We run a fleet of inspection robots with light arms and repair them in our own workshop. We need a high-torque brushless position servo that turns an arm to a commanded angle. Most failures come from overload or wear, so our fitters must be able to open the unit and replace worn parts or electronics with hand tools and a small bench press.

A typical job is to lift 10 kg on a lever 100 mm long, ten times in a row, each lift lasting a second or two. Between lifts the arm holds smaller loads for long periods. The robots work indoors, in dust and with occasional splashes; no ingress class is demanded. The host can cut the supply, and the arm may then sink.

The servo fits our present frames, arms and wiring, so those interfaces are fixed. The maker is a precision machine shop that cuts its own gears. It cannot grind bores smaller than 3 mm.

| Need | Target or limit |
|---|---|
| Stall torque at 24 V | 14.7 N m |
| Lifting torque, one to two seconds | 9.8 N m |
| Holding torque without pause | 4 N m |
| Speed without load | 222 degrees/s |
| Travel | 180 degrees |
| Supply | 24 V DC, at most 96 W |
| Return to a commanded angle | within 1.5 degrees |
| Size with mounting points, without lead | at most 92 × 34 × 77 mm |
| Mass | at most 400 g |
| Frame | four M4 screws on 75 × 17.5 mm |
| Arm | clamps on a 15-tooth, 7.6 mm servo spline |
| Lead | three-contact servo plug, 2.54 mm pitch: ground, supply, pulse |
| Volume | 1,500 a year |

# The design

**What the arm asks of the drive**

The 10 kg load weighs 98 N, and at 100 mm it needs 9.8 N m. Stall at 14.7 N m sizes the teeth and pins. Long holds at 4 N m set the heat path. The supply allows 96 / 24 = 4 A.

**Fitting a 200:1 reduction into 34 mm of width**

1. **Motor and ratio.** I choose a 26 mm brushless motor, 28 mm long, giving 29 mN m/A and 7,800 rpm at 24 V. The gearing is 62/10 × 49/13 × 40/12 × 36/14 = 200.3. The control board holds it to 3.8 A, which at 70 % efficiency gives 0.029 × 3.8 × 200.3 × 0.7 = 15.5 N m. The speed target needs 37 × 200.3 = 7,410 rpm, which leaves 5 % for losses.

2. **Spur gears in four meshes.** A worm at about 40 % efficiency would need 14.7 / (200 × 0.4 × 0.029) = 6.3 A from this motor. Three spur meshes would need 5.85:1 each. With a 14-tooth pinion of module 0.7, the last wheel would then be 57 mm across.

3. **A folded train.** With every gear on its own axis in a row, the centres add up to 63.9 mm. Motor, output gear and two 1.9 mm walls bring that to 94 mm, over the limit even before mounting points. Instead, the first and third gears share a centre pin, and the second runs on a rear pin 15.7 mm away. The motor axis lies only 1.1 mm from the rear pin's. The motor pinion therefore turns beneath the boss that holds that pin, and the second wheel is a bell over the boss.

**Carrying 1.2 kN through small teeth and pins**

4. **Teeth.** The module grows from 0.4 at the motor to 0.7 at the output. The last mesh carries 14.7 N m / 11.84 mm base radius = 1.24 kN at stall, on 5.3 mm of face. All gears are 16MnCr5, hobbed and case-hardened. Pinions of 10 to 14 teeth have profile shift against undercut. I estimate 1,010 MPa at the last mesh's tooth roots at stall, so life there is limited and needs a test.

5. **Compound gears.** Each wheel is pressed onto its pinion's teeth, turned down at one end so that they grip like a knurl. A one-piece gear would leave the hob no room to run out beside the larger wheel. The third gear carries about 6 N m, so two 2 mm round keys back up its press fit.

6. **Pins.** Both are 3 mm, the smallest bore that the shop can grind. The centre pin bends at an estimated 930 MPa at stall, about half the yield point of its hardened bearing steel. It stands in a 9 mm steel bush that spreads its clamping moment in the aluminium deck. The rear pin is loaded mostly near its upper end and sits directly in its boss. Flanged bronze bushes in the top cover support both upper ends.

7. **Output shaft.** Gear, journals and spline are one piece, so no joint carries the full torque. The weakest section in torsion is the 6.5 mm core under the shaft seal: 16 × 14,700 / (π × 6.5³) = 273 MPa at stall, where the steel's core yields in shear at about 350 MPa. The seal groove has a round bottom to limit the stress peak.

8. **Output bearings.** An 8 × 16 × 5 mm ball bearing sits in the deck and a greased phosphor bronze bush, 8 × 12 × 3.5 mm, is pressed into the cover. The mesh lies 10.65 mm above the lower bearing's middle, on a 19.15 mm span, so the bush takes 56 % of the tooth load: 460 N when lifting and 690 N at stall. The arm's 98 N can add 132 N. A ball bearing of the bush's size has a static rating of about 275 N, and its races would dent. A second 16 mm bearing would add 1.5 mm of height and need a wider collar. The bush carries on 3.1 mm between its bevels: (460 + 132) / (8 × 3.1) = 24 MPa when lifting and (690 + 1.5 × 132) / (8 × 3.1) = 36 MPa at stall, far below the bronze's yield point, about 130 MPa even when soft. Its wear needs a test. The ball bearing takes the other 44 %, 551 N at stall, and the arm can add 1.5 × 34 = 51 N. Static ratings for its size start below 600 N, so it must be a make rated above 602 N, or a larger bearing.

**Knowing the angle and losing the heat**

9. **Angle at the output.** A sensor on the motor alone could not tell which of many turns it was in after power-up, and would miss the gear play. A magnet under the output shaft therefore faces a sensor board below the deck. A brass holder keeps the magnet off the steel shaft. There is no end stop; the controller sets the ±90 degrees.

10. **Heat.** I estimate 35 W in the winding at 9.8 N m, so 35 × (4 / 9.8)² = 5.8 W at 4 N m. Paste fills the 0.1 mm gap between motor and case. Six grooves, 1 mm deep, add about 30 % to the middle case's side area. The power stage lies on a 2 mm silicone pad, squeezed to 1.6 mm against the bottom cover. A thermistor in the winding lets the controller cut the current. It then shorts the winding, which brakes a raised load but does not hold it: at 70 % efficiency both ways, 10 kg would sink at 35 × 0.7³ / 9.8 = 1.2 rad/s, or 70 degrees/s, and faster with a hot winding. Is that slow enough for the buyer? There is no brake, so the arm also sinks when the host cuts the supply, as the brief allows.

**A case that the workshop can open**

11. **Three pieces, four screws.** Top cover, middle case and bottom cover are clamped by four M3 × 50 screws from below. The middle case's rim locates the top cover with 0.06 mm of play, since the cover holds the upper ends of the gear axes. A peg lets the bottom cover go on one way only.

12. **Mounting ears on the top cover.** The load from the output bush then reaches the frame without crossing a seam. At stall the torque alone puts 14.7 / (4 × 0.0385) = 95 N on each screw.

13. **Seals.** An O-ring closes the shaft and 0.7 mm cord rings close both seams. Small rings lie under the screw heads, and a moulded grommet closes on the three wires.

**Making 1,500 a year**

- Case pieces: milled from 6061-T6 in two set-ups each and anodised. A casting would still need every bearing seat and rim machined.
- Gears: turned, hobbed and case-hardened. The compound gears' bores and the output shaft's journals are ground.
- Small parts: pin and output bushes in phosphor bronze, deck bush in 42CrMo4 and magnet holder in brass, all turned. The grommet is moulded in NBR and the pad die-cut. Both circuit boards are FR4.
- Bought: motor, lower bearing, pins, keys, shims, magnet, seals, screws and connectors.

**Assembly and repair**

1. Press lower bearing, deck bush and pins into the middle case.
2. Fit the pasted motor from below and screw it down from the deck.
3. Stack first gear, shims, second gear, output shaft and third gear; add seals; press the three bronze bushes into the top cover; grease and close it.
4. Turn over and screw in the sensor board. Plug in the control board beside the case, where its service loops reach, then turn it into place with the grommet.
5. Add pad and bottom cover, tighten to 0.7 N m, and calibrate.

For repair, the cover comes off with its bushes, so that the third gear can lift out; the second gear follows and uncovers the motor's screws, and the shaft is drawn from the lower bearing to free the first gear. Motor and sensor leads unplug, but the outside lead is soldered to the control board, so a spare board comes with its lead and grommet.

**Check against the brief**

| Target | Verdict |
|---|---|
| Stall 14.7 N m | Missed: motor gives 15.5 N m cold, an estimated 12.4 N m hot. Needs a longer motor with a fifth less winding resistance at the same torque constant, 12.4 / 0.8 = 15.5 N m hot, which adds height; bush friction and the assumed 70 % efficiency could use up that 5 % margin, so it must be tested |
| Lifting 9.8 N m | To be tested for wear of the output bush, which bears 460 + 132 = 592 N at 24 MPa, for heat over ten lifts and for tooth, pin and shaft life |
| Holding 4 N m | To be tested for heat; output bush sees up to 242 N with the load at 100 mm |
| 222 degrees/s | To be tested; 5 % margin in motor speed |
| 180 degrees | Met by the mechanism, which has no stops; the limits depend on the controller's firmware, which is not part of this design |
| 24 V, 96 W | Met by the current limit, which is still to be tried: 4 A in the motor would take the whole 96 W, and the electronics add about 8 V × 0.065 A = 0.5 W, so the control board holds the motor to 3.8 A, 24 × 3.8 + 0.5 = 92 W; the plug bears only 3 A without pause, so the limit falls to 2.9 A after two seconds |
| Return within 1.5 degrees | To be tested; estimated free play 0.7 degrees, to which the output bush's play, 0.05 mm at most, can add 0.13 |
| 92 × 34 × 77 mm | Met as drawn, 82 × 30 × 69.3 mm; the longer motor, at most 28 / 0.8 = 35 mm, makes the height 69.3 + 7 = 76.3 mm, to be checked once it is chosen |
| 400 g | Met as drawn, 350 g; the longer motor adds up to 82 / 0.8 − 82 = 21 g, and its case and screws about 16 g, which makes 387 g, to be weighed |
| Frame, arm, plug | Frame and plug met: 75 × 17.5 mm with 5.5 mm holes for M4, 2.54 mm pitch. The spline has 15 teeth on 7.6 mm, but the fit of its round flutes must be tried in a present arm before release |
| Dust and splashes | To be tested |
| Workshop repair | Partly met: centre pin, deck bush and cover bushes need pullers, and a lead replaced alone needs soldering. Spare boards bring their lead and grommet; are pullers acceptable? |
| 1,500 a year | Processes suit it; not costed |

**To do next**

The model that follows lacks the longer motor and the case for it; 1 to 4 hold up its release.

1. Load-test the output bush; select the lower bearing by its static rating.
2. Select the motor, check height and mass; lengthen the case.
3. Program and try the current limits and winding short; agree the sinking speed with the buyer.
4. Test stall torque, tooth, pin and shaft life, arm fit, heat, speed, free play and sealing.
5. Agree spares and pullers with the buyer.

design.py (build123d, millimetres) builds the pieces and their assembly, and ends with product, the parts list, where each made piece names the folder of its shop programs. Its other words: bodies: what moves as one, the first standing still; joins: how the copies of a body hold; joints: a tree, each at 0 in the pose drawn; couples: gears, screws, belts and cables; cables: drawn only; order: each copy with the way it comes from, and how far; show: about six seconds of the product at work; stands: false if it is held, hung or bolted down; mounted: what a wall, door or bench holds; yearly: how many are made in a year; spec: the ratings, loads, sizes and flows of such a product; drives: what moves each axis; tools: tool points with their payload; tolerances: datums, sizes and fits that matter, by piece. Part 1 of 2:

FILE: design.py
from math import acos, cos, hypot, pi, radians, sin, tan

from build123d import *


# ---- Case: outline, rims, seals and screws
LENGTH, WIDTH, CORNER_R = 66, 30, 1
RIM_L, RIM_W, RIM_R, RIM_H = 63.6, 27.6, 2, 2
RIM_PLAY, FOOT_PLAY = 0.06, 0.1  # on length and width: the deck's rim pilots the top cover, the other only shuts the case
SEAM = 0.1  # the rims seat at the screws, and the skirts stay this far apart
LEAD_IN, EDGE_BREAK = 0.3, 0.2
SEAL_CORD, SEAL_GLAND = 0.7, 1  # triangular gland: the rebate's bevelled mouth presses the ring into the rim's corner by a sixth
SEAL_AT = SEAL_GLAND * (1 - 0.5 ** 0.5)  # the ring's middle, from rim and shoulder
SCREW_X, SCREW_Y, SCREW_HOLE = 29.6, 11.5, 3.2
SCREW_D, SCREW_L, SCREW_HEAD_D, SCREW_HEAD_H = 3, 50, 5.5, 3  # 5.3 of thread in the top cover
SCREW_SEAL_CORD, SCREW_SEAL_SEAT_D, SCREW_SEAL_SEAT_H = 0.5, 4.2, 0.4  # the head bears outside the seat, with 190 MPa at most
SCREWS = [(i * SCREW_X, j * SCREW_Y) for i in (-1, 1) for j in (-1, 1)]

# ---- The four axes, all on the centre line
OUTPUT_X, CENTRE_X, REAR_X = -17.85, 0, 15.7
MOTOR_X = 14.6

# ---- Bottom cover, heights from its underside
BOTTOM_H = 5.4
BOTTOM_RIM_TOP = BOTTOM_H + SEAM + RIM_H
SEAL_LEAD, SEAL_LEAD_ANGLE = 0.7, 20  # the ring slides onto the rim over this lead-in, whose edges are rounded (ISO 3601-2)
NOTCH_R, NOTCH_H = 3.1, 2
TRAY_L, TRAY_W, TRAY_R, TRAY_FLOOR = 56, 25, 4.5, 2.5
STEP_X, STEP_FLOOR = 4.5, 4.8  # the floor rises under the power stage
PEG_AT, PEG_D, PEG_H = (29.8, 6.5), 2.4, 2  # lets the cover go on one way only
PAD_X, PAD_L, PAD_W, PAD_R, PAD_T, PAD_SEAT = 15, 18, 18, 3.5, 2, 4.3  # thermal pad, squeezed by a fifth, and its pocket

# ---- Middle case, heights from its lower edge
MIDDLE_H = 39
DECK = MIDDLE_H + RIM_H
GROOVES, GROOVE_PITCH, GROOVE_W, GROOVE_DEPTH, GROOVE_FIRST = 6, 4, 2.2, 1, 11.8
OPENING_W, OPENING_H = 5, 8
BAY_FRONT, BAY_REAR, BAY_W, BAY_R, BAY_H = -28, -1.5, 25, 6, 25.5  # room for plugs, capacitor and sensor
CHANNEL_W, CHANNEL_H = 13, 12  # for the motor's wires
PEG_HOLE_H = 2.5
MOTOR_SEAT_D, MOTOR_SEAT_H = 26.2, 32
PILOT_D, PILOT_H = 6.02, 2.3  # centres the motor by its boss, and so sets the first mesh
PINION_ROOM_D, PINION_ROOM_H = 5.8, 39.8  # breaks into the first wheel's well
RECESS_R, RECESS_FLOOR, WELL_FLOOR = 13.1, 39.1, 36.8
BOSS_D, BOSS_TOP, REAR_PIN_FLOOR = 11, 44.3, 40.5  # holds the rear pin above the motor pinion
LOWER_SEAT_D, LOWER_SEAT_FLOOR, SENSOR_ROOM_D = 15.99, 31.8, 14  # the bearing is pressed in
DECK_BUSH_FLOOR = 32.8  # bush and centre pin both stop on it
MOTOR_SCREW_Y, MOTOR_SCREW_HOLE, MOTOR_SCREW_BORE, MOTOR_SCREW_SEAT = 8.5, 2.7, 5, 35
BOARD_SCREW_D, BOARD_SCREW_L, BOARD_THREAD, BOARD_DRILL_D, BOARD_DRILL_H, TAP_RELIEF_D = 2, 6, 5.5, 1.6, 7, 2.5
BOARD_SCREWS = [(1.5, -9.4), (1.5, 9.4)]
SENSOR_SCREWS = [(-5.7, 8.5), (5.7, -8.5)]  # from the output axis

# ---- Top cover, heights from its underside
EAR_SPAN, EAR_T, EAR_ROOT_R = 82, 3.9, 0.5
MOUNT_X, MOUNT_Y, MOUNT_D, MOUNT_MOUTH, MOUTH_R = 37.5, 8.75, 5.5, 3, 0.5
ROOF, NOSE_R, BEVEL = 13.4, 4, 1
PLATEAU_R, PLATEAU_TOP, PLATEAU_BEVEL = 13.8, 14.9, 0.8
COLLARS = [(9.2, 16.4), (6.9, 17.9)]  # radius and top of the two round steps
COVER_H = COLLARS[-1][1]
PANEL_W, PANEL_TOP, PANEL_SCOOP_R, PANEL_CORNER_R = 24.6, 16.9, 15.3, 4
VEE_X, VEE_Y, VEE_R, VEE_DEPTH = 4.3, 6.2, 1.2, 1
SLOPE_X, SLOPE = 23.5, 25
TICKS, TICK_FROM, TICK_TO, TICK_BALL, TICK_DEPTH = 8, 10.5, 13.6, 1.5, 0.3
SHAFT_HOLE = 8.1
LOW_ROOM_R, LOW_ROOM_H, HIGH_ROOM_R, HIGH_ROOM_H = 13.7, 9.1, 13, 12.8  # the gear room; its ceiling leaves the gears 0.2 of end float
UPPER_SEAT_H, RING_RELIEF_D, RING_RELIEF_H = 16.1, 10.4, 0.3  # the output bush stops on the seat's floor; the relief lets a puller's lip behind it
COVER_BUSH_H, BUSH_PILOT_D = 15.5, 3.7
COVER_THREAD, COVER_DRILL_D, COVER_DRILL_H = 6.5, 2.5, 8  # blind, from the rim's flat seat
COVER_SPOT_D, DRILL_POINT = 3.4, 140  # the spot centres the core drill, and stays as the screw's lead-in

# ---- Gears: module, teeth, profile shift. 62/10 x 49/13 x 40/12 x 36/14 = 200.3
PRESSURE_ANGLE, BACKLASH = 20, 0.02
MOTOR_PINION, FIRST_WHEEL = (0.4, 10, 0.45), (0.4, 62, 0)
FIRST_PINION, SECOND_WHEEL = (0.5, 13, 0.4), (0.5, 49, 0)
SECOND_PINION, THIRD_WHEEL = (0.6, 12, 0.3), (0.6, 40, -0.15)
THIRD_PINION, OUTPUT_GEAR = (0.7, 14, 0.5), (0.7, 36, 0)
MOTOR_PINION_D, MOTOR_PINION_H, MOTOR_PINION_PLAY = 5.05, 3, 0.03  # tips turned back to leave a land
FIRST_WHEEL_T, FIRST_PINION_H, FIRST_SEAT_D = 2, 5, 6.8
SECOND_WHEEL_T, BELL_D, BELL_H, BELL_EDGE = 2.4, 16.4, 7.4, 0.4
BELL_ROOM_D, BELL_ROOF, SECOND_SEAT_D, SECOND_PINION_H = 13.4, 2.4, 7.4, 6.8
THIRD_WHEEL_T, THIRD_PINION_H, THIRD_SEAT_D = 3.4, 9, 10.6
KEY_D, KEY_SEAT_D, KEY_L, KEY_Y = 2, 2.05, 3, 5.1  # two round keys in the seam of the third gear
PRESS = 0.04  # interference of a wheel on its pinion, on the diameter
PIN_D = 3
PIN_BORE, PIN_SEAT = 3.03, 2.99  # the gears run on the pins, and the pins are pressed in below; a wheel closes the bore by 0.01
CENTRE_PIN_L, REAR_PIN_L = 21.8, 14  # right through the cover's bushes
BUSH_D, BUSH_BORE, BUSH_L, BUSH_PRESS, BUSH_EDGE = 4.2, 3.05, 3, 0.03, 0.15  # the bore closes by 0.02 in the cover
BUSH_FLANGE_D, BUSH_FLANGE = 6, 0.4  # stops on the ceiling, and is the gear's thrust face
DECK_BUSH_D, DECK_BUSH_L = 9, 4.3  # clamps the centre pin, which then bends at 610 MPa when lifting and 930 at stall
REAM_STOCK, REAM_ROOM = 0.3, 0.5  # the drilled hole under a reamed seat: so much narrower, so much deeper
SHIM_D, SHIM_BORE, SHIM_T = 5, 3.1, 0.2

# ---- Output shaft, heights from its lower end
JOURNAL_D, NECK_D = 8, 9
LOWER_BEARING = (8, 10.6, 16, 5)  # 688: bore, inner ring, outside, width
OUTPUT_BUSH_BORE, OUTPUT_BUSH_D, OUTPUT_BUSH_L, OUTPUT_BUSH_PRESS = 8.03, 12, 3.5, 0.04  # the bore closes by 0.015 in the cover
OUTPUT_BUSH_FLOAT = 0.15  # between the shaft's neck and the bush
SHIELD_W, SHIELD_DEPTH = 0.6, 0.2
GEAR_FROM, GEAR_TO, TOOTH_EDGE, NECK_TOP, SHAFT_L = 10.2, 15.8, 0.3, 19.75, 31
SHAFT_SEAL_D, SHAFT_SEAL_CORD, SHAFT_SEAL_AT = 6.5, 1, 24.3
SHAFT_GROOVE_R = 0.75  # round-bottomed, since the whole torque passes it
SPLINE_D, SPLINE_TEETH, SPLINE_EDGE, CENTRE_MARK_D = 7.6, 15, 0.4, 0.6  # the 15T 7.6 mm spline of large servos
SPLINE_L = 5.3  # the flutes end 0.5 above the cover, and so keep an arm off it
FLUTE_D, FLUTE_DEPTH = 1.5, 0.45  # round flutes, as an end mill leaves them
STEM_D, STEM_L, STEM_HOLE_H, STEM_POINT, STEM_PLAY = 4, 3.5, 4, 0.7, 0.06
HOLDER_D, HOLDER_H, MAGNET_D, MAGNET_T, MAGNET_PLAY = 7.6, 3.5, 5, 2, 0.1

# ---- Motor, heights from its face
MOTOR_D, MOTOR_L, MOTOR_BOSS_D, MOTOR_BOSS_H, MOTOR_FLANGE = 26, 28, 6, 2, 4
ROTOR_D, ROTOR_L, AIR_GAP, MOTOR_SHAFT_D, MOTOR_SHAFT_L = 13, 18, 0.3, 2, 7.4
MOTOR_FLAT = 0.8  # from the axis
MOTOR_SCREW_D, MOTOR_SCREW_L = 2.5, 6
PASTE_L = MOTOR_L - 2 * LEAD_IN

# ---- Boards, plugs and lead
BOARD_T, BOARD_HOLE = 1.6, 2.2
BOARD_FRONT, BOARD_REAR, BOARD_W, BOARD_R = -26, 27.3, 24, 4
SENSOR_L, SENSOR_W, SENSOR_R = 18.4, 23.6, 4.5
LEAD_PADS_AT, LEAD_PITCH = (-19.5, 2.8), 2.54  # the middle one of three
MOTOR_SOCKET_AT, MOTOR_PITCH = (-10.3, 0), 2.5
HALL_SOCKET_AT, ANGLE_SOCKET_AT, SIGNAL_PITCH = (-10.4, -8.6), (-11, 8.6), 1.25
HALL_POLES, ANGLE_POLES = 6, 3
SENSOR_SOCKET_AT = (-5.7, 0)  # on the sensor board, from the output axis
SENSOR_PLUG_AT = (OUTPUT_X + SENSOR_SOCKET_AT[0], SENSOR_SOCKET_AT[1])
POWER_SOCKET, POWER_PLUG_H, LATCH_OUT, LATCH_W = (3.5, 8.4, 8.8), 15.6, 4.6, 5.2
SIGNAL_SOCKET_W, SIGNAL_SOCKET_H, SIGNAL_PLUG_H = 3.2, 4.2, 5
SOCKET_WALL, SOCKET_FLOOR, PLUG_GRIP, PLUG_KEY = 0.5, 1, 0.015, 0.6
POWER_WIRE_D, PULSE_WIRE_D, PHASE_WIRE_D, RIBBON_T = 1.4, 1.2, 1.2, 0.8
GROMMET_NOSE, GROMMET_FLANGE, GROMMET_LIP, GROMMET_SQUEEZE = -4.6, 1.5, 1, 0.4  # squeezed all round, so that it closes on the wires
GROMMET_HOLES = [(-1, 6.5, POWER_WIRE_D), (1, 6.5, POWER_WIRE_D), (0, 4.3, PULSE_WIRE_D)]  # y, height in the opening, wire
LEAD_PLUG, LEAD_PLUG_AT = (14, 7.9, 2.6), (38.5, 14)  # hobby servo plug, three contacts at 2.54: ground, supply, pulse

# ---- Heights above the screw heads, on which the servo stands
BOTTOM_Z = SCREW_HEAD_H - NOTCH_H
MIDDLE_Z = BOTTOM_Z + BOTTOM_H + SEAM
COVER_Z = MIDDLE_Z + MIDDLE_H + SEAM
BOARD_TOP_Z = MIDDLE_Z + RIM_H
SENSOR_Z = MIDDLE_Z + BAY_H - BOARD_T
MOTOR_Z = MIDDLE_Z + MOTOR_SEAT_H
WIRE_EXIT_Z = MOTOR_Z - MOTOR_L + 1.5
SHAFT_Z = MIDDLE_Z + LOWER_SEAT_FLOOR
DECK_BUSH_Z = MIDDLE_Z + DECK_BUSH_FLOOR
FIRST_Z = DECK_BUSH_Z + DECK_BUSH_L
SECOND_PINION_Z = MIDDLE_Z + BOSS_TOP + SHIM_T
SECOND_WHEEL_Z = SECOND_PINION_Z + BELL_ROOF - BELL_H
THIRD_Z = FIRST_Z + FIRST_PINION_H + SHIM_T
THIRD_TOP_Z = THIRD_Z + THIRD_PINION_H
COVER_BUSH_Z = COVER_Z + HIGH_ROOM_H - BUSH_FLANGE

ON_FLOOR = (Align.CENTER, Align.CENTER, Align.MIN)
HANGING = (Align.CENTER, Align.CENTER, Align.MAX)


def level(z):
    return Plane.XY.offset(z)


def tip_r(gear):
    module, teeth, shift = gear
    return module * (teeth / 2 + 1 + shift)


def teeth_of(gear):
    """The outline of a spur gear with involute flanks; one tooth points along +X."""
    module, teeth, shift = gear
    alpha = radians(PRESSURE_ANGLE)
    pitch_r = module * teeth / 2
    base_r, root_r = pitch_r * cos(alpha), tip_r(gear) - 2.25 * module
    thickness = module * (pi / 2 + 2 * shift * tan(alpha)) - BACKLASH

    def flank(r, tooth, side):
        roll = acos(min(base_r / r, 1))
        half = thickness / 2 / pitch_r + tan(alpha) - alpha - tan(roll) + roll
        angle = 2 * pi * tooth / teeth + side * half
        return r * cos(angle), r * sin(angle)

    low_r, top_r = max(base_r, root_r), tip_r(gear)
    radii = (low_r, 0.55 * low_r + 0.45 * top_r, top_r)
    with BuildSketch(mode=Mode.PRIVATE) as outline:
        with BuildLine():
            for k in range(teeth):
                for side in (-1, 1):
                    ThreePointArc(*(flank(r, k, side) for r in radii))
                    if root_r < base_r:
                        Line(flank(root_r, k, side), flank(base_r, k, side))
                RadiusArc(flank(top_r, k, -1), flank(top_r, k, 1), -top_r)
                RadiusArc(flank(root_r, k, 1), flank(root_r, k + 1, -1), -root_r)
        make_face()
    return outline.sketch


def half_section(points):
    """A turned part's section through (radius, height) points, to revolve about Z."""
    with BuildSketch(Plane.XZ, mode=Mode.PRIVATE) as section:
        with BuildLine():
            Polyline(*points, close=True)
        make_face()
    return section.sketch


def rim_outline(grown=0):
    with BuildSketch(mode=Mode.PRIVATE) as outline:
        RectangleRounded(RIM_L + 2 * grown, RIM_W + 2 * grown, RIM_R + grown)
    return outline.sketch


def edges_at(part, z):
    return part.edges().filter_by(lambda e: all(abs(e.position_at(t, PositionMode.PARAMETER).Z - z) < 1e-4 for t in (0, 0.5, 1)))


def rebate_mouth(part):
    return part.faces().sort_by(Axis.Z)[0].inner_wires()[0].edges()


def mouth(part, x, y, z, d):
    """The round edge of a bore's mouth."""
    rounds = part.edges().filter_by(GeomType.CIRCLE)
    return rounds.filter_by(lambda e: abs(2 * e.radius - d) < 1e-4 and (e.arc_center - Vector(x, y, z)).length < 1e-4)


# ---------------------------------------------------------------- Case

def make_bottom_cover():
    with BuildPart() as cover:
        with BuildSketch():
            RectangleRounded(LENGTH, WIDTH, CORNER_R)
        extrude(amount=BOTTOM_H)
        # The rim, with the case seal's lead-in
        extrude(rim_outline(), amount=BOTTOM_RIM_TOP)
        chamfer(edges_at(cover, BOTTOM_RIM_TOP), SEAL_LEAD * tan(radians(SEAL_LEAD_ANGLE)), SEAL_LEAD, reference=cover.faces().sort_by(Axis.Z)[-1])
        fillet(edges_at(cover, BOTTOM_RIM_TOP) + edges_at(cover, BOTTOM_RIM_TOP - SEAL_LEAD), EDGE_BREAK)
        with Locations((*PEG_AT, BOTTOM_RIM_TOP)):
            Cylinder(PEG_D / 2, PEG_H, align=ON_FLOOR)
        chamfer(edges_at(cover, BOTTOM_RIM_TOP + PEG_H), LEAD_IN)
        # Tray for the board's underside, and the thermal pad's pocket
        for x, length, width, radius, floor in ((0, TRAY_L, TRAY_W, TRAY_R, STEP_FLOOR),
                                                ((STEP_X - TRAY_L / 2) / 2, STEP_X + TRAY_L / 2, TRAY_W, TRAY_R, TRAY_FLOOR),
                                                (PAD_X, PAD_L, PAD_W, PAD_R, PAD_SEAT)):
            with BuildSketch(level(floor)):
                with Locations((x, 0)):
                    RectangleRounded(length, width, radius)
            extrude(amount=BOTTOM_RIM_TOP, mode=Mode.SUBTRACT)
        # Corner notches for the screw heads
        with BuildSketch():
            with GridLocations(2 * (SCREW_X + NOTCH_R), 2 * (SCREW_Y + NOTCH_R), 2, 2):
                RectangleRounded(4 * NOTCH_R, 4 * NOTCH_R, NOTCH_R)
        extrude(amount=NOTCH_H, mode=Mode.SUBTRACT)
        with Locations(level(NOTCH_H)), Locations(*SCREWS):
            Cylinder(SCREW_SEAL_SEAT_D / 2, SCREW_SEAL_SEAT_H, align=ON_FLOOR, mode=Mode.SUBTRACT)
            Cylinder(SCREW_HOLE / 2, BOTTOM_RIM_TOP, align=ON_FLOOR, mode=Mode.SUBTRACT)
    return cover.part


def make_middle_case():
    with BuildPart() as case:
        with BuildSketch():
            RectangleRounded(LENGTH, WIDTH, CORNER_R)
        extrude(amount=MIDDLE_H)
        extrude(rim_outline(), amount=DECK)
        chamfer(edges_at(case, DECK), LEAD_IN)
        # Cooling grooves
        with BuildSketch(*[level(GROOVE_FIRST + k * GROOVE_PITCH) for k in range(GROOVES)]):
            Rectangle(LENGTH + 2, WIDTH + 2)
            RectangleRounded(LENGTH - 2 * GROOVE_DEPTH, WIDTH - 2 * GROOVE_DEPTH, CORNER_R, mode=Mode.SUBTRACT)
        extrude(amount=GROOVE_W, mode=Mode.SUBTRACT)
        # Deck: recesses for the wheels, the rear pin's boss and the first wheel's well
        with Locations((OUTPUT_X, 0, RECESS_FLOOR), (REAR_X, 0, RECESS_FLOOR)):
            Cylinder(RECESS_R, RIM_H, align=ON_FLOOR, mode=Mode.SUBTRACT)
        with Locations((REAR_X, 0, RECESS_FLOOR)):
            Cylinder(BOSS_D / 2, BOSS_TOP - RECESS_FLOOR, align=ON_FLOOR)
        with Locations((CENTRE_X, 0, WELL_FLOOR)):
            Cylinder(RECESS_R, BOSS_TOP - WELL_FLOOR, align=ON_FLOOR, mode=Mode.SUBTRACT)
        # Seats for the lower bearing, the centre bush and the rear pin
        for x, d, floor in ((OUTPUT_X, LOWER_SEAT_D, LOWER_SEAT_FLOOR), (OUTPUT_X, SENSOR_ROOM_D, BAY_H),
                            (CENTRE_X, DECK_BUSH_D, DECK_BUSH_FLOOR), (REAR_X, PIN_SEAT, REAR_PIN_FLOOR), (REAR_X, PIN_D - REAM_STOCK, PINION_ROOM_H)):
            with Locations((x, 0, floor)):
                Cylinder(d / 2, BOSS_TOP - floor, align=ON_FLOOR, mode=Mode.SUBTRACT)
        chamfer(mouth(case, CENTRE_X, 0, WELL_FLOOR, DECK_BUSH_D) + mouth(case, REAR_X, 0, BOSS_TOP, PIN_SEAT), LEAD_IN)
        with Locations((OUTPUT_X, 0, RECESS_FLOOR)):
            Cone(LOWER_SEAT_D / 2, LOWER_SEAT_D / 2 + LEAD_IN, LEAD_IN, align=HANGING, mode=Mode.SUBTRACT)
        # From below: rebate for the bottom cover and its seal, electronics bay, motor seat, wire channel, lead's opening
        extrude(rim_outline(FOOT_PLAY / 2), amount=RIM_H, mode=Mode.SUBTRACT)
        chamfer(rebate_mouth(case), SEAL_GLAND - SEAM - FOOT_PLAY / 2)
        with BuildSketch():
            with Locations(((BAY_FRONT + BAY_REAR) / 2, 0)):
                RectangleRounded(BAY_REAR - BAY_FRONT, BAY_W, BAY_R)
        extrude(amount=BAY_H, mode=Mode.SUBTRACT)
        with Locations((MOTOR_X, 0)):
            Cylinder(MOTOR_SEAT_D / 2, MOTOR_SEAT_H, align=ON_FLOOR, mode=Mode.SUBTRACT)
            Cylinder(PINION_ROOM_D / 2, PINION_ROOM_H, align=ON_FLOOR, mode=Mode.SUBTRACT)
            Cylinder(PILOT_D / 2, MOTOR_SEAT_H + PILOT_H, align=ON_FLOOR, mode=Mode.SUBTRACT)
        chamfer(mouth(case, MOTOR_X, 0, RIM_H, MOTOR_SEAT_D) + mouth(case, MOTOR_X, 0, MOTOR_SEAT_H, PILOT_D), LEAD_IN)
        Box(2 * MOTOR_X, CHANNEL_W, CHANNEL_H, align=ON_FLOOR, mode=Mode.SUBTRACT)
        with Locations((BAY_FRONT, 0)):
            Box(2 * BAY_R, OPENING_W, OPENING_H, align=ON_FLOOR, mode=Mode.SUBTRACT)
        # Holes: the bottom cover's peg, case screws, motor screws, M2 threads for both boards
        with Locations((*PEG_AT, RIM_H)):
            Cylinder(SCREW_HOLE / 2, PEG_HOLE_H, align=ON_FLOOR, mode=Mode.SUBTRACT)
        with Locations(*SCREWS):
            Cylinder(SCREW_HOLE / 2, DECK, align=ON_FLOOR, mode=Mode.SUBTRACT)
        with Locations((MOTOR_X, -MOTOR_SCREW_Y, DECK), (MOTOR_X, MOTOR_SCREW_Y, DECK)):
            CounterBoreHole(MOTOR_SCREW_HOLE / 2, MOTOR_SCREW_BORE / 2, DECK - MOTOR_SCREW_SEAT, DECK - MOTOR_SEAT_H)
        with Locations(level(RIM_H)), Locations(*BOARD_SCREWS):
            Cylinder(BOARD_SCREW_D / 2, BOARD_THREAD, align=ON_FLOOR, mode=Mode.SUBTRACT)
            Cylinder(BOARD_DRILL_D / 2, BOARD_DRILL_H, align=ON_FLOOR, mode=Mode.SUBTRACT)
        with Locations((OUTPUT_X, 0, DECK)), Locations(*SENSOR_SCREWS):
            CounterBoreHole(BOARD_SCREW_D / 2, TAP_RELIEF_D / 2, DECK - BAY_H - BOARD_THREAD, DECK - BAY_H)
    return case.part


def ear_outline():
    with BuildSketch(mode=Mode.PRIVATE) as ears:
        RectangleRounded(EAR_SPAN, WIDTH, CORNER_R)
        with GridLocations(2 * MOUNT_X, 2 * MOUNT_Y, 2, 2):
            Circle(MOUNT_D / 2, mode=Mode.SUBTRACT)
        with GridLocations(EAR_SPAN, 2 * MOUNT_Y, 2, 2):
            Rectangle(EAR_SPAN - 2 * MOUNT_X, MOUNT_MOUTH, mode=Mode.SUBTRACT)
        fillet([v for v in ears.vertices() if abs(v.X) > EAR_SPAN / 2 - 0.01 and abs(v.Y) < MOUNT_Y + MOUNT_MOUTH], MOUTH_R)
    return ears.sketch


def roof_outline():
    with BuildSketch(mode=Mode.PRIVATE) as roof:
        Rectangle(LENGTH, WIDTH)
        fillet(roof.vertices().group_by(Axis.X)[0], NOSE_R)
        fillet(roof.vertices().group_by(Axis.X)[-1], CORNER_R)
    return roof.sketch


def plateau_outline():
    """Round about the shaft; it runs out over the slope."""
    with BuildSketch(mode=Mode.PRIVATE) as plateau:
        SlotCenterPoint((LENGTH / 4, 0), (OUTPUT_X, 0), 2 * PLATEAU_R)
    return plateau.sketch


def panel_outline():
    """Scooped round the ticks; it runs out over the slope."""
    with BuildSketch(mode=Mode.PRIVATE) as panel:
        with Locations((OUTPUT_X, 0)):
            Rectangle(LENGTH, PANEL_W, align=(Align.MIN, Align.CENTER))
            Circle(PANEL_SCOOP_R, mode=Mode.SUBTRACT)
        fillet(panel.vertices().group_by(Axis.X)[0], PANEL_CORNER_R)
    return panel.sketch


def make_top_cover():
    with BuildPart() as cover:
        # The terraces, each with its bevel
        for outline, top, bevel in ((roof_outline(), ROOF, BEVEL), (plateau_outline(), PLATEAU_TOP, PLATEAU_BEVEL), (panel_outline(), PANEL_TOP, BEVEL)):
            with BuildPart() as terrace:
                extrude(outline, amount=top)
                chamfer([e for e in edges_at(terrace, top) if e.center().X < LENGTH / 2 - CORNER_R], bevel)
        for radius, top in COLLARS:
            with Locations((OUTPUT_X, 0)):
                Cylinder(radius, top, align=ON_FLOOR)
            chamfer(mouth(cover, OUTPUT_X, 0, top, 2 * radius), BEVEL)
        extrude(roof_outline(), amount=COVER_H, mode=Mode.INTERSECT)
        # V groove in the panel, and the slope at the motor end
        with BuildLine(level(PANEL_TOP)) as vee:
            FilletPolyline((LENGTH / 2, -VEE_Y), (VEE_X, -VEE_Y), (VEE_X, VEE_Y), (LENGTH / 2, VEE_Y), radius=VEE_R)
        with BuildSketch(Plane.YZ.offset(LENGTH / 2)):
            with Locations((-VEE_Y, PANEL_TOP)):
                Rectangle(VEE_DEPTH * 2 ** 0.5, VEE_DEPTH * 2 ** 0.5, rotation=45)
        sweep(path=vee.wire(), mode=Mode.SUBTRACT)
        split(bisect_by=Plane((SLOPE_X, 0, PANEL_TOP), z_dir=(sin(radians(SLOPE)), 0, cos(radians(SLOPE)))), keep=Keep.BOTTOM)
        # Ticks round the shaft
        with BuildPart(mode=Mode.PRIVATE) as tick:
            with BuildSketch():
                SlotCenterToCenter(TICK_TO - TICK_FROM, TICK_BALL)
                split(bisect_by=Plane.XZ)
            revolve(axis=Axis.X)
        with Locations((OUTPUT_X, 0, PLATEAU_TOP + TICK_BALL / 2 - TICK_DEPTH)), PolarLocations((TICK_FROM + TICK_TO) / 2, TICKS):
            add(tick.part, mode=Mode.SUBTRACT)
        # The ears, and the blend at their root
        extrude(ear_outline(), amount=EAR_T)
        with BuildPart():
            with BuildSketch(Plane.YZ):
                with Locations((WIDTH / 2 + EAR_ROOT_R, EAR_T + EAR_ROOT_R)):
                    Rectangle(1.5 * EAR_ROOT_R, 1.5 * EAR_ROOT_R, align=(Align.MAX, Align.MAX))
                    Circle(EAR_ROOT_R, mode=Mode.SUBTRACT)
            sweep(path=roof_outline().wire())
            Box(EAR_SPAN, WIDTH, ROOF, align=ON_FLOOR, mode=Mode.INTERSECT)
        # From below: rebate for the rim and its seal, gear room, seats for the bushes, threads
        extrude(rim_outline(RIM_PLAY / 2), amount=RIM_H - SEAM, mode=Mode.SUBTRACT)
        chamfer(rebate_mouth(cover), SEAL_GLAND - SEAM - RIM_PLAY / 2)
        for radius, height in ((LOW_ROOM_R, LOW_ROOM_H), (HIGH_ROOM_R, HIGH_ROOM_H)):
            with BuildSketch():
                SlotCenterPoint(((OUTPUT_X + REAR_X) / 2, 0), (REAR_X, 0), 2 * radius)
            extrude(amount=height, mode=Mode.SUBTRACT)
        with Locations((OUTPUT_X, 0)):
            for d, height in ((OUTPUT_BUSH_D, UPPER_SEAT_H), (RING_RELIEF_D, UPPER_SEAT_H + RING_RELIEF_H), (SHAFT_HOLE, COVER_H)):
                Cylinder(d / 2, height, align=ON_FLOOR, mode=Mode.SUBTRACT)
        with Locations((CENTRE_X, 0), (REAR_X, 0)):
            Cylinder(BUSH_D / 2, COVER_BUSH_H, align=ON_FLOOR, mode=Mode.SUBTRACT)
            Cylinder(BUSH_PILOT_D / 2, COVER_BUSH_H + REAM_ROOM, align=ON_FLOOR, mode=Mode.SUBTRACT)
        for x, d in ((OUTPUT_X, OUTPUT_BUSH_D), (CENTRE_X, BUSH_D), (REAR_X, BUSH_D)):
            chamfer(mouth(cover, x, 0, HIGH_ROOM_H, d), LEAD_IN)
        chamfer(mouth(cover, OUTPUT_X, 0, UPPER_SEAT_H + RING_RELIEF_H, SHAFT_HOLE), EDGE_BREAK)
        with Locations(level(RIM_H - SEAM)), Locations(*SCREWS):
            Cylinder(SCREW_D / 2, COVER_THREAD, align=ON_FLOOR, mode=Mode.SUBTRACT)
            Cylinder(COVER_DRILL_D / 2, COVER_DRILL_H, align=ON_FLOOR, mode=Mode.SUBTRACT)
            Cone(COVER_SPOT_D / 2, 0, COVER_SPOT_D / 2, align=ON_FLOOR, mode=Mode.SUBTRACT)
            with Locations(level(COVER_DRILL_H)):
                Cone(COVER_DRILL_D / 2, 0, COVER_DRILL_D / 2 / tan(radians(DRILL_POINT / 2)), align=ON_FLOOR, mode=Mode.SUBTRACT)
    return cover.part


# ---------------------------------------------------------------- Gear train

def bore_line(d, z0, z1):
    """A bore with a lead-in at both ends, from the top down."""
    return [(d / 2 + EDGE_BREAK, z1), (d / 2, z1 - EDGE_BREAK), (d / 2, z0 + EDGE_BREAK), (d / 2 + EDGE_BREAK, z0)]


def make_plain_gear(gear, bore, width):
    with BuildPart() as wheel:
        extrude(teeth_of(gear), amount=width)
        Hole(bore / 2)
        chamfer(mouth(wheel, 0, 0, 0, bore) + mouth(wheel, 0, 0, width, bore), EDGE_BREAK)
    return wheel.part


def make_pinion(gear, height, seat_d, seat_l):
    """The teeth are turned down at the lower end, where they grip the wheel's bore like a knurl."""
    seat_r = (seat_d + PRESS) / 2
    with BuildPart() as pinion:
        extrude(teeth_of(gear), amount=height)
        blank = [(seat_r - EDGE_BREAK, 0), (seat_r, EDGE_BREAK), (seat_r, seat_l), (2 * seat_r, seat_l), (2 * seat_r, height)]
        revolve(half_section(blank + bore_line(PIN_BORE, 0, height)), mode=Mode.INTERSECT)
    return pinion.part


def make_motor_pinion():
    mouth_r = MOTOR_SHAFT_D / 2 + EDGE_BREAK
    with BuildPart() as pinion:
        extrude(teeth_of(MOTOR_PINION), amount=MOTOR_PINION_H)
        Cylinder(MOTOR_PINION_D / 2, MOTOR_PINION_H, align=ON_FLOOR, mode=Mode.INTERSECT)
        with BuildSketch():
            Circle((MOTOR_SHAFT_D + MOTOR_PINION_PLAY) / 2)
            split(bisect_by=Plane.YZ.offset(MOTOR_FLAT + MOTOR_PINION_PLAY / 2), keep=Keep.BOTTOM)
        extrude(amount=MOTOR_PINION_H, mode=Mode.SUBTRACT)
        with Locations(Plane.XY, Plane.XY.reverse().offset(-MOTOR_PINION_H)):
            Cone(mouth_r, 0, mouth_r, align=ON_FLOOR, mode=Mode.SUBTRACT)
    return pinion.part


def make_first_wheel():
    return make_plain_gear(FIRST_WHEEL, FIRST_SEAT_D, FIRST_WHEEL_T)


def make_first_pinion():
    return make_pinion(FIRST_PINION, FIRST_PINION_H, FIRST_SEAT_D, FIRST_WHEEL_T)


def make_second_wheel():
    """A bell that covers the rear pin's boss."""
    with BuildPart() as wheel:
        extrude(teeth_of(SECOND_WHEEL), amount=SECOND_WHEEL_T)
        Cylinder(BELL_D / 2, BELL_H, align=ON_FLOOR)
        chamfer(edges_at(wheel, BELL_H), BELL_EDGE)
        Cylinder(BELL_ROOM_D / 2, BELL_H - BELL_ROOF, align=ON_FLOOR, mode=Mode.SUBTRACT)
        Hole(SECOND_SEAT_D / 2)
        fillet(mouth(wheel, 0, 0, SECOND_WHEEL_T, BELL_D) + mouth(wheel, 0, 0, BELL_H - BELL_ROOF, BELL_ROOM_D), BELL_EDGE)
        chamfer(mouth(wheel, 0, 0, BELL_H, SECOND_SEAT_D), EDGE_BREAK)
    return wheel.part


def make_second_pinion():
    return make_pinion(SECOND_PINION, SECOND_PINION_H, SECOND_SEAT_D, BELL_ROOF)


def make_third_wheel():
    with BuildPart() as wheel:
        add(make_plain_gear(THIRD_WHEEL, THIRD_SEAT_D, THIRD_WHEEL_T))
        with GridLocations(0, 2 * KEY_Y, 1, 2):
            Hole(KEY_SEAT_D / 2)
    return wheel.part


def make_third_pinion():
    """It hangs under its wheel, so it is fitted seat upward."""
    with BuildPart() as pinion:
        add(make_pinion(THIRD_PINION, THIRD_PINION_H, THIRD_SEAT_D, THIRD_WHEEL_T))
        with GridLocations(0, 2 * KEY_Y, 1, 2):
            Cylinder(KEY_SEAT_D / 2, KEY_L, align=ON_FLOOR, mode=Mode.SUBTRACT)
    return pinion.part


def make_output_shaft():
    journal, neck, spline, tip = JOURNAL_D / 2, NECK_D / 2, SPLINE_D / 2, tip_r(OUTPUT_GEAR)
    journal_top = NECK_TOP + OUTPUT_BUSH_FLOAT + OUTPUT_BUSH_L
    with BuildPart() as shaft:
        with BuildSketch(level(GEAR_FROM)):
            add(teeth_of(OUTPUT_GEAR))
        extrude(amount=GEAR_TO - GEAR_FROM)
        revolve(half_section([(tip - TOOTH_EDGE, GEAR_TO), (tip + TOOTH_EDGE, GEAR_TO), (tip + TOOTH_EDGE, GEAR_TO - 2 * TOOTH_EDGE)]), mode=Mode.SUBTRACT)
        revolve(half_section([
            (0, STEM_HOLE_H + STEM_POINT), (STEM_D / 2, STEM_HOLE_H), (STEM_D / 2, LEAD_IN), (STEM_D / 2 + LEAD_IN, 0),
            (journal - LEAD_IN, 0), (journal, LEAD_IN), (journal, LOWER_BEARING[3]), (neck, LOWER_BEARING[3]),
            (neck, NECK_TOP), (journal, NECK_TOP), (journal, journal_top - EDGE_BREAK), (spline, journal_top),
            (spline, SHAFT_L - SPLINE_EDGE), (spline - SPLINE_EDGE, SHAFT_L), (CENTRE_MARK_D / 2, SHAFT_L), (0, SHAFT_L - CENTRE_MARK_D / 2)]))
        fillet(mouth(shaft, 0, 0, GEAR_FROM, NECK_D) + mouth(shaft, 0, 0, GEAR_TO, NECK_D), BELL_EDGE)
        with Locations(level(SHAFT_SEAL_AT)):
            Torus(SHAFT_SEAL_D / 2 + SHAFT_GROOVE_R, SHAFT_GROOVE_R, mode=Mode.SUBTRACT)
        with Locations(level(SHAFT_L)), PolarLocations(spline - FLUTE_DEPTH + FLUTE_D / 2, SPLINE_TEETH):
            Hole(FLUTE_D / 2, SPLINE_L)
    return shaft.part


def make_pin_bush():
    with BuildPart() as bush:
        Cylinder((BUSH_D + BUSH_PRESS) / 2, BUSH_L, align=ON_FLOOR)
        Cylinder(BUSH_FLANGE_D / 2, BUSH_FLANGE, align=ON_FLOOR)
        Hole(BUSH_BORE / 2)
        chamfer(edges_at(bush, 0) + edges_at(bush, BUSH_L), BUSH_EDGE)
    return bush.part


def make_output_bush():
    with BuildPart() as bush:
        Cylinder((OUTPUT_BUSH_D + OUTPUT_BUSH_PRESS) / 2, OUTPUT_BUSH_L, align=ON_FLOOR)
        Hole(OUTPUT_BUSH_BORE / 2)
        chamfer(bush.edges().filter_by(GeomType.CIRCLE), EDGE_BREAK)
    return bush.part


def make_deck_bush():
    with BuildPart() as bush:
        Cylinder((DECK_BUSH_D + BUSH_PRESS) / 2, DECK_BUSH_L, align=ON_FLOOR)
        chamfer(bush.edges().filter_by(GeomType.CIRCLE), LEAD_IN)
        Hole(PIN_SEAT / 2)
        chamfer(mouth(bush, 0, 0, 0, PIN_SEAT) + mouth(bush, 0, 0, DECK_BUSH_L, PIN_SEAT), EDGE_BREAK)
    return bush.part


def make_magnet_holder():  # keeps the magnet clear of the steel shaft
    with BuildPart() as holder:
        Cylinder(HOLDER_D / 2, HOLDER_H, align=ON_FLOOR)
        Cylinder((STEM_D - STEM_PLAY) / 2, HOLDER_H + STEM_L, align=ON_FLOOR)
        Cylinder((MAGNET_D + MAGNET_PLAY) / 2, MAGNET_T, align=ON_FLOOR, mode=Mode.SUBTRACT)
        chamfer(edges_at(holder, 0) + edges_at(holder, HOLDER_H + STEM_L), LEAD_IN)
    return holder.part


# ---------------------------------------------------------------- Boards, pad and grommet

def make_control_board():
    with BuildPart() as board:
        with BuildSketch():
            with Locations(((BOARD_FRONT + BOARD_REAR) / 2, 0)):
                RectangleRounded(BOARD_REAR - BOARD_FRONT, BOARD_W, BOARD_R)
        extrude(amount=BOARD_T)
        with Locations(*BOARD_SCREWS):
            Hole(BOARD_HOLE / 2)
    return board.part


def make_sensor_board():
    with BuildPart() as board:
        with BuildSketch():
            RectangleRounded(SENSOR_L, SENSOR_W, SENSOR_R)
        extrude(amount=BOARD_T)
        with Locations(*SENSOR_SCREWS):
            Hole(BOARD_HOLE / 2)
    return board.part


def make_thermal_pad():
    with BuildPart() as pad:
        with BuildSketch():
            RectangleRounded(PAD_L, PAD_W, PAD_R)
        extrude(amount=PAD_T)
    return pad.part


def grommet_holes():
    with BuildPart(mode=Mode.PRIVATE) as holes:
        with BuildSketch(Plane.YZ.offset(GROMMET_NOSE)):
            for y, z, d in GROMMET_HOLES:
                with Locations((y, z)):
                    Circle(d / 2)
        extrude(amount=GROMMET_FLANGE - GROMMET_NOSE)
    return holes.part


def make_grommet():
    """The origin lies on the wall's inner face, at the foot of the opening. The nose comes down on the case seal."""
    rim, seal = -RIM_L / 2 - BAY_FRONT, SEAL_GLAND / 2 - SEAM
    top, floor = OPENING_H + GROMMET_SQUEEZE, RIM_H - GROMMET_SQUEEZE
    with BuildPart() as grommet:
        with BuildSketch(Plane.XZ):
            Polygon((0, floor), (0, top), (GROMMET_NOSE, top), (GROMMET_NOSE, seal), (rim, seal), (rim, floor), align=None)
        extrude(amount=OPENING_W / 2 + GROMMET_SQUEEZE, both=True)
        with BuildSketch(Plane.YZ):
            with Locations((0, floor)):
                Rectangle(OPENING_W + 2 * GROMMET_LIP, top + GROMMET_LIP - floor, align=(Align.CENTER, Align.MIN))
        extrude(amount=GROMMET_FLANGE)
        add(grommet_holes(), mode=Mode.SUBTRACT)
    return grommet.part


# ---------------------------------------------------------------- Bought parts

def make_motor_stator():
    with BuildPart() as stator:
        Cylinder(MOTOR_D / 2, MOTOR_L, align=HANGING)
        chamfer(stator.edges().filter_by(GeomType.CIRCLE), LEAD_IN)
        Cylinder(MOTOR_BOSS_D / 2, MOTOR_BOSS_H, align=ON_FLOOR)
        with Locations(level(-MOTOR_L / 2)):
            Cylinder(ROTOR_D / 2 + AIR_GAP, ROTOR_L + 2 * AIR_GAP, mode=Mode.SUBTRACT)
        Hole(MOTOR_SHAFT_D / 2 + 0.03)
        with GridLocations(0, 2 * MOTOR_SCREW_Y, 1, 2):
            Hole(MOTOR_SCREW_D / 2, MOTOR_FLANGE)
    return stator.part


def make_motor_rotor():
    with BuildPart() as rotor:
        with Locations(level(-MOTOR_L / 2)):
            Cylinder(ROTOR_D / 2, ROTOR_L)
        with Locations(level(MOTOR_SHAFT_L)):
            Cylinder(MOTOR_SHAFT_D / 2, MOTOR_SHAFT_L + MOTOR_L, align=HANGING)
        chamfer(edges_at(rotor, MOTOR_SHAFT_L), EDGE_BREAK / 2)
        with Locations((MOTOR_FLAT, 0, MOTOR_SHAFT_L)):
            Box(MOTOR_SHAFT_D, MOTOR_SHAFT_D, MOTOR_PINION_H, align=(Align.MIN, Align.CENTER, Align.MAX), mode=Mode.SUBTRACT)
    return rotor.part


def make_ring(bore, outside, width):
    with BuildPart() as ring:
        Cylinder(outside / 2, width, align=ON_FLOOR)
        Hole(bore / 2)
    return ring.part


def make_inner_ring(bearing):
    bore, inner, _, width = bearing
    return make_ring(bore, inner, width)


def make_outer_ring(bearing):
    _, inner, outside, width = bearing
    with BuildPart() as ring:
        add(make_ring(inner + 0.1, outside, width))
        chamfer(mouth(ring, 0, 0, 0, outside) + mouth(ring, 0, 0, width, outside), EDGE_BREAK)
        with Locations(Plane.XY, level(width)):  # the shields lie below the faces
            Cylinder(inner / 2 + SHIELD_W, 2 * SHIELD_DEPTH, mode=Mode.SUBTRACT)
    return ring.part


def make_pin(d, length):
    with BuildPart() as pin:
        Cylinder(d / 2, length, align=ON_FLOOR)
        chamfer(pin.edges().filter_by(GeomType.CIRCLE), EDGE_BREAK)
    return pin.part


def make_cap_screw(d, length, head_d, key):
    with BuildPart() as screw:
        Cylinder(head_d / 2, d, align=ON_FLOOR)
        fillet(edges_at(screw, d), d / 6)
        Cylinder(d / 2, length, align=HANGING)
        chamfer(edges_at(screw, -length), d / 10)
        with BuildSketch(level(d)):
            RegularPolygon(key / 2, 6, major_radius=False)
        extrude(amount=-0.55 * d, mode=Mode.SUBTRACT)
    return screw.part


def make_o_ring(bore, cord):
    with BuildPart() as ring:
        Torus((bore + cord) / 2, cord / 2)
    return ring.part


def make_case_seal():
    """An O-ring as it lies round a rim."""
    with BuildPart() as seal:
        with BuildSketch(Plane.YZ):
            with Locations((RIM_W / 2 + SEAL_AT, 0)):
                Circle(SEAL_CORD / 2)
        sweep(path=rim_outline(SEAL_AT).wire())
    return seal.part


def signal_socket(poles):
    return (poles - 1) * SIGNAL_PITCH + 3, SIGNAL_SOCKET_W, SIGNAL_SOCKET_H


def plug_outline(size, grip=0):
    """One corner is cut off, so that the plug goes in one way only."""
    with BuildSketch(mode=Mode.PRIVATE) as outline:
        Rectangle(size[0] - 2 * (SOCKET_WALL - grip), size[1] - 2 * (SOCKET_WALL - grip))
        chamfer(outline.vertices().sort_by(Axis((0, 0, 0), (1, 1, 0)))[0], PLUG_KEY)
    return outline.sketch


def make_socket(size):
    with BuildPart() as socket:
        Box(*size, align=ON_FLOOR)
        with BuildSketch(level(SOCKET_FLOOR)):
            add(plug_outline(size))
        extrude(amount=size[2], mode=Mode.SUBTRACT)
    return socket.part


def make_plug(size, top):
    with BuildPart() as plug:
        with BuildSketch(level(SOCKET_FLOOR)):
            add(plug_outline(size, PLUG_GRIP))
        extrude(amount=size[2] - SOCKET_FLOOR)
        with Locations(level(size[2])):
            Box(size[0], size[1], top - size[2], align=ON_FLOOR)
    return plug.part


def make_motor_socket():
    with BuildPart() as socket:
        add(make_socket(POWER_SOCKET))
        with Locations((-LATCH_OUT, 0)):
            Box(LATCH_OUT - POWER_SOCKET[0] / 2, LATCH_W, POWER_SOCKET[2], align=(Align.MIN, Align.CENTER, Align.MIN))
    return socket.part


def make_motor_plug():
    with BuildPart() as plug:
        add(make_plug(POWER_SOCKET, POWER_PLUG_H))
        with Locations((-LATCH_OUT, 0, POWER_SOCKET[2])):
            Box(LATCH_OUT, LATCH_W, POWER_PLUG_H - POWER_SOCKET[2], align=(Align.MIN, Align.CENTER, Align.MIN))
    return plug.part


def make_lead_plug():
    length, width, height = LEAD_PLUG
    with BuildPart() as plug:
        Box(length, width, height, align=(Align.MIN, Align.CENTER, Align.MIN))
        chamfer(plug.edges().filter_by(Axis.X).group_by(Axis.Z)[-1], PLUG_KEY)
        with BuildSketch(Plane.YZ.offset(length)):
            with Locations((0, height / 2)), GridLocations(LEAD_PITCH, 0, 3, 1):
                Rectangle(1, 1)
        extrude(amount=-length / 2, mode=Mode.SUBTRACT)
    return plug.part


if __name__ == "__main__":
    FLIP = (180, 0, 0)
    bush, shim, key = make_pin_bush(), make_ring(SHIM_BORE, SHIM_D, SHIM_T), make_pin(KEY_D, KEY_L)
    case_screw = make_cap_screw(SCREW_D, SCREW_L, SCREW_HEAD_D, 2.5)
    motor_screw = make_cap_screw(MOTOR_SCREW_D, MOTOR_SCREW_L, 4.5, 2)
    board_screw = make_cap_screw(BOARD_SCREW_D, BOARD_SCREW_L, 3.8, 1.5)
    case_seal, screw_seal = make_case_seal(), make_o_ring(SCREW_D, SCREW_SEAL_CORD)
    angle_socket, angle_plug = make_socket(signal_socket(ANGLE_POLES)), make_plug(signal_socket(ANGLE_POLES), SIGNAL_PLUG_H)

    def on_axis(x, z, turn=0):
        return Location((x, 0, z), (0, 0, turn))

    def half_pitch(gear):
        return 180 / gear[1]

    assembly = Compound(children=[
        on_axis(0, MIDDLE_Z) * make_middle_case(),  # Middle case-1
        on_axis(0, COVER_Z) * make_top_cover(),  # Top cover-1
        on_axis(0, BOTTOM_Z) * make_bottom_cover(),  # Bottom cover-1
        on_axis(0, MIDDLE_Z + MIDDLE_H + SEAL_AT) * case_seal,  # Case seal-1
        on_axis(0, BOTTOM_Z + BOTTOM_H + SEAL_AT) * case_seal,  # Case seal-2
        *[Location((x, y, SCREW_HEAD_H), FLIP) * case_screw for x, y in SCREWS],  # Case screw, thread lock
        *[Location((x, y, SCREW_HEAD_H + SCREW_SEAL_SEAT_H / 2)) * screw_seal for x, y in SCREWS],  # Screw seal
        on_axis(OUTPUT_X, SHAFT_Z, half_pitch(OUTPUT_GEAR)) * make_output_shaft(),  # Output shaft-1
        on_axis(OUTPUT_X, SHAFT_Z) * make_outer_ring(LOWER_BEARING),  # Lower bearing outer ring-1
        on_axis(OUTPUT_X, SHAFT_Z) * make_inner_ring(LOWER_BEARING),  # Lower bearing inner ring-1
        on_axis(OUTPUT_X, COVER_Z + UPPER_SEAT_H - OUTPUT_BUSH_L) * make_output_bush(),  # Output bush-1
        on_axis(OUTPUT_X, SHAFT_Z + SHAFT_SEAL_AT) * make_o_ring(SHAFT_SEAL_D, SHAFT_SEAL_CORD),  # Shaft seal-1
        on_axis(OUTPUT_X, SHAFT_Z - HOLDER_H) * make_magnet_holder(),  # Magnet holder-1
        on_axis(OUTPUT_X, SHAFT_Z - HOLDER_H) * make_pin(MAGNET_D, MAGNET_T),  # Encoder magnet-1
        on_axis(CENTRE_X, DECK_BUSH_Z) * make_deck_bush(),  # Deck bush-1
        *[on_axis(x, COVER_BUSH_Z) * bush for x in (CENTRE_X, REAR_X)],  # Pin bush
        on_axis(CENTRE_X, DECK_BUSH_Z) * make_pin(PIN_D, CENTRE_PIN_L),  # Centre pin-1
        on_axis(REAR_X, MIDDLE_Z + REAR_PIN_FLOOR) * make_pin(PIN_D, REAR_PIN_L),  # Rear pin-1
        on_axis(CENTRE_X, THIRD_Z - SHIM_T) * shim,  # Thrust shim-1
        on_axis(REAR_X, SECOND_PINION_Z - SHIM_T) * shim,  # Thrust shim-2
        on_axis(CENTRE_X, FIRST_Z) * make_first_wheel(),  # First wheel-1
        on_axis(CENTRE_X, FIRST_Z, half_pitch(FIRST_PINION)) * make_first_pinion(),  # First pinion-1
        on_axis(REAR_X, SECOND_WHEEL_Z, half_pitch(SECOND_WHEEL)) * make_second_wheel(),  # Second wheel-1
        on_axis(REAR_X, SECOND_PINION_Z, half_pitch(SECOND_PINION)) * make_second_pinion(),  # Second pinion-1
        on_axis(CENTRE_X, THIRD_TOP_Z - THIRD_WHEEL_T) * make_third_wheel(),  # Third wheel-1
        Location((CENTRE_X, 0, THIRD_TOP_Z), FLIP) * make_third_pinion(),  # Third pinion-1
        *[Location((CENTRE_X, y, THIRD_TOP_Z - KEY_L)) * key for y in (-KEY_Y, KEY_Y)],  # Seam key
        on_axis(MOTOR_X, MOTOR_Z) * make_motor_stator(),  # Motor stator-1
        on_axis(MOTOR_X, MOTOR_Z - LEAD_IN - PASTE_L) * make_ring(MOTOR_D, MOTOR_SEAT_D, PASTE_L),  # Heat-sink paste-1
        on_axis(MOTOR_X, MOTOR_Z, half_pitch(MOTOR_PINION)) * make_motor_rotor(),  # Motor rotor-1
        on_axis(MOTOR_X, MOTOR_Z + MOTOR_SHAFT_L - MOTOR_PINION_H, half_pitch(MOTOR_PINION)) * make_motor_pinion(),  # Motor pinion-1
        *[Location((MOTOR_X, y, MIDDLE_Z + MOTOR_SCREW_SEAT)) * motor_screw for y in (-MOTOR_SCREW_Y, MOTOR_SCREW_Y)],  # Motor screw, thread lock
        on_axis(0, BOARD_TOP_Z - BOARD_T) * make_control_board(),  # Control board-1
        on_axis(OUTPUT_X, SENSOR_Z) * make_sensor_board(),  # Encoder board-1
        *[Location((x, y, BOARD_TOP_Z - BOARD_T), FLIP) * board_screw for x, y in BOARD_SCREWS],  # Board screw, thread lock
        *[Location((OUTPUT_X + x, y, SENSOR_Z), FLIP) * board_screw for x, y in SENSOR_SCREWS],  # Board screw, thread lock
        on_axis(PAD_X, BOTTOM_Z + PAD_SEAT) * make_thermal_pad(),  # Thermal pad-1
        on_axis(BAY_FRONT, MIDDLE_Z) * make_grommet(),  # Grommet-1
        Location((*MOTOR_SOCKET_AT, BOARD_TOP_Z)) * make_motor_socket(),  # Motor socket-1
        Location((*MOTOR_SOCKET_AT, BOARD_TOP_Z)) * make_motor_plug(),  # Motor plug-1
        Location((*HALL_SOCKET_AT, BOARD_TOP_Z)) * make_socket(signal_socket(HALL_POLES)),  # Hall socket-1
        Location((*HALL_SOCKET_AT, BOARD_TOP_Z)) * make_plug(signal_socket(HALL_POLES), SIGNAL_PLUG_H),  # Hall plug-1
        Location((*ANGLE_SOCKET_AT, BOARD_TOP_Z)) * angle_socket,  # Encoder socket-1
        Location((*ANGLE_SOCKET_AT, BOARD_TOP_Z)) * angle_plug,  # Encoder plug-1
        Location((*SENSOR_PLUG_AT, SENSOR_Z), (180, 0, 90)) * angle_socket,  # Encoder socket-2
        Location((*SENSOR_PLUG_AT, SENSOR_Z), (180, 0, 90)) * angle_plug,  # Encoder plug-2
        Location((*LEAD_PLUG_AT, 0), (0, 0, -90)) * make_lead_plug(),  # Lead plug-1
    ])

UP, DOWN, FORE, AFT, BACK, FRONT = [0, 0, 1], [0, 0, -1], [-1, 0, 0], [1, 0, 0], [0, 1, 0], [0, -1, 0]
ALUMINIUM, GEAR_STEEL, ANODISED = "aluminium 6061-T6", "case-hardening steel 16MnCr5", "#1c1c1e anodised aluminium"
MOTOR = "brushless motor 2628 with 3.3 V Hall sensors and a thermistor in the winding, 24 V 7800 rpm, 29 mNm/A, 4 A peak"


def copies(name, *numbers):
    return [f"{name}-{n}" for n in numbers]


def put(names, way, travel):
    return {"put": [names] if isinstance(names, str) else names, "from": way, "travel": travel}


def hinge(name, x, z, **more):
    return {"name": name, "type": "hinge", "on": "case", "moves": name, "at": [x, 0, z], "axis": UP, **more}


def mesh(follows, drive, pinion, wheel, between):
    return {"follows": follows, "drive": drive, "ratio": -wheel[1] / pinion[1], "between": between}


def seat(x, z):
    return {"at": [x, 0, z], "size": "H7", "position": 0.03, "ra": 0.8}


def held(band, *points):
    """Plane faces that keep their place within the band, plus or minus."""
    return [{"at": list(point), "place": band} for point in points]


def rim_faces(grown, z):
    return [(0, j * (RIM_W / 2 + grown), z) for j in (1, -1)] + [(i * (RIM_L / 2 + grown), OPENING_W, z) for i in (1, -1)]


def gear_ends(height):
    at = PIN_BORE / 2 + 2 * EDGE_BREAK
    return {"datums": [[at, 0, 0]], "features": held(0.01, (at, 0, height))}


def cable(d, finish, *points):
    return {"d": d, "finish": finish, "through": [["case", list(place), list(way)] for place, way in points]}


def lead_wire(hole, pad, lane, colour):
    """From its hole in the board through the grommet, then round behind the case to the plug."""
    y, height, d = hole
    z, pad_y, floor = MIDDLE_Z + height, LEAD_PADS_AT[1] + pad * LEAD_PITCH, LEAD_PLUG[2] / 2
    turn_r, behind = 7 + lane * POWER_WIRE_D, 22 + lane * POWER_WIRE_D
    return cable(d, colour, ((LEAD_PADS_AT[0], pad_y, BOARD_TOP_Z), UP), ((BAY_FRONT + GROMMET_FLANGE, y, z), FORE), ((-LENGTH / 2, y, z), FORE),
                 ((-LENGTH / 2 - turn_r, 10, 8), (0, 1, -0.6)), ((-LENGTH / 2 + 4, behind, floor), AFT),
                 ((LEAD_PLUG_AT[0] - 8, behind, floor), AFT), ((LEAD_PLUG_AT[0] + lane * LEAD_PITCH, LEAD_PLUG_AT[1], floor), FRONT))


def phase_wire(pole, colour):
    """From the motor's tail through the channel, folded to an S behind the plug, and over into it: 60 long."""
    plug_x, y, top = MOTOR_SOCKET_AT[0], pole * MOTOR_PITCH, BOARD_TOP_Z + POWER_PLUG_H
    x, tail_y, bend, side = -5.8 + 1.6 * pole, 2 * pole, 4, 6.5
    low, middle, high = (WIRE_EXIT_Z + 2 * k * bend for k in range(3))
    span = hypot(plug_x - x, y + side + bend)
    u, v = (plug_x - x) / span, (y + side + bend) / span
    return cable(PHASE_WIRE_D, colour, ((MOTOR_X - MOTOR_D / 2 + 0.1, tail_y, low), FORE), ((x + bend, tail_y, low), FORE), ((x, tail_y + bend, low), BACK), ((x, side, low), BACK),
                 ((x, side + bend, low + bend), UP), ((x, side, middle), FRONT), ((x, -side, middle), FRONT), ((x, -side - bend, middle + bend), UP),
                 ((x + u * bend, -side - bend + v * bend, high), (u, v, 0)), ((plug_x - u * bend, y - v * bend, high), (u, v, 0)), ((plug_x, y, top), DOWN))


def hall_ribbon():
    """Up beside the motor's plug, round above the capacitor and down: 53 long."""
    inner, bend, high = -5.6, 2.6, 24
    return cable(RIBBON_T, "grey plastic", ((2.5, -4.8, WIRE_EXIT_Z), FORE), ((-10 + bend, inner, WIRE_EXIT_Z), FORE), ((-10, inner, WIRE_EXIT_Z + bend), UP),
                 ((-10, inner, high - bend), UP), ((-10 - bend, inner, high), FORE), ((-17, inner, high), FORE), ((-17 - bend, inner - bend, high), FRONT),
                 ((-17, inner - 2 * bend, high), AFT), ((*HALL_SOCKET_AT, high - 2 * bend), DOWN), ((*HALL_SOCKET_AT, BOARD_TOP_Z + SIGNAL_PLUG_H), DOWN))


def encoder_ribbon():
    """Folded twice along the bay's far wall: 68 long."""
    x, wall, bend, low = SENSOR_PLUG_AT[0], 10.5, 3, 17
    return cable(RIBBON_T, "grey plastic", ((*SENSOR_PLUG_AT, SENSOR_Z - SIGNAL_PLUG_H), DOWN), ((x, 0, low + bend), DOWN), ((x, bend, low), BACK), ((x, wall - bend, low), BACK),
                 ((x + bend, wall, low), AFT), ((-13, wall, low), AFT), ((-13 + bend, wall, low + bend), UP), ((-13, wall, low + 2 * bend), FORE), ((-17, wall, low + 2 * bend), FORE),
                 ((-17 - bend, wall, low + 3 * bend), UP), ((-17, 9, low + 4 * bend), (2, -1, 0)), ((-13, 7, low + 3 * bend - 1), DOWN), ((-13, 7, low + bend), DOWN),
                 ((*ANGLE_SOCKET_AT, BOARD_TOP_Z + SIGNAL_PLUG_H), DOWN))


product = {
    "name": "Brushless servo actuator",
    "yearly": 1500,
    "pieces": {
        "Middle case": {"folder": "middle_case", "material": ALUMINIUM, "finish": ANODISED},
        "Top cover": {"folder": "top_cover", "material": ALUMINIUM, "finish": ANODISED},
        "Bottom cover": {"folder": "bottom_cover", "material": ALUMINIUM, "finish": ANODISED},
        "Output shaft": {"folder": "output_shaft", "material": GEAR_STEEL, "finish": "blackened steel"},
        "Third wheel": {"folder": "third_wheel", "material": GEAR_STEEL, "finish": "steel"},
        "Third pinion": {"folder": "third_pinion", "material": GEAR_STEEL, "finish": "steel"},
        "Second wheel": {"folder": "second_wheel", "material": GEAR_STEEL, "finish": "steel"},
        "Second pinion": {"folder": "second_pinion", "material": GEAR_STEEL, "finish": "steel"},
        "First wheel": {"folder": "first_wheel", "material": GEAR_STEEL, "finish": "blackened steel"},
        "First pinion": {"folder": "first_pinion", "material": GEAR_STEEL, "finish": "steel"},
        "Motor pinion": {"folder": "motor_pinion", "material": GEAR_STEEL, "finish": "steel"},
        "Pin bush": {"folder": "pin_bush", "material": "phosphor bronze", "finish": "bronze"},
        "Output bush": {"folder": "output_bush", "material": "phosphor bronze", "finish": "bronze"},
        "Deck bush": {"folder": "deck_bush", "material": "alloy steel 42CrMo4", "finish": "steel"},
        "Magnet holder": {"folder": "magnet_holder", "material": "brass C360", "finish": "brass"},
        "Grommet": {"folder": "grommet", "material": "rubber NBR", "finish": "black rubber"},
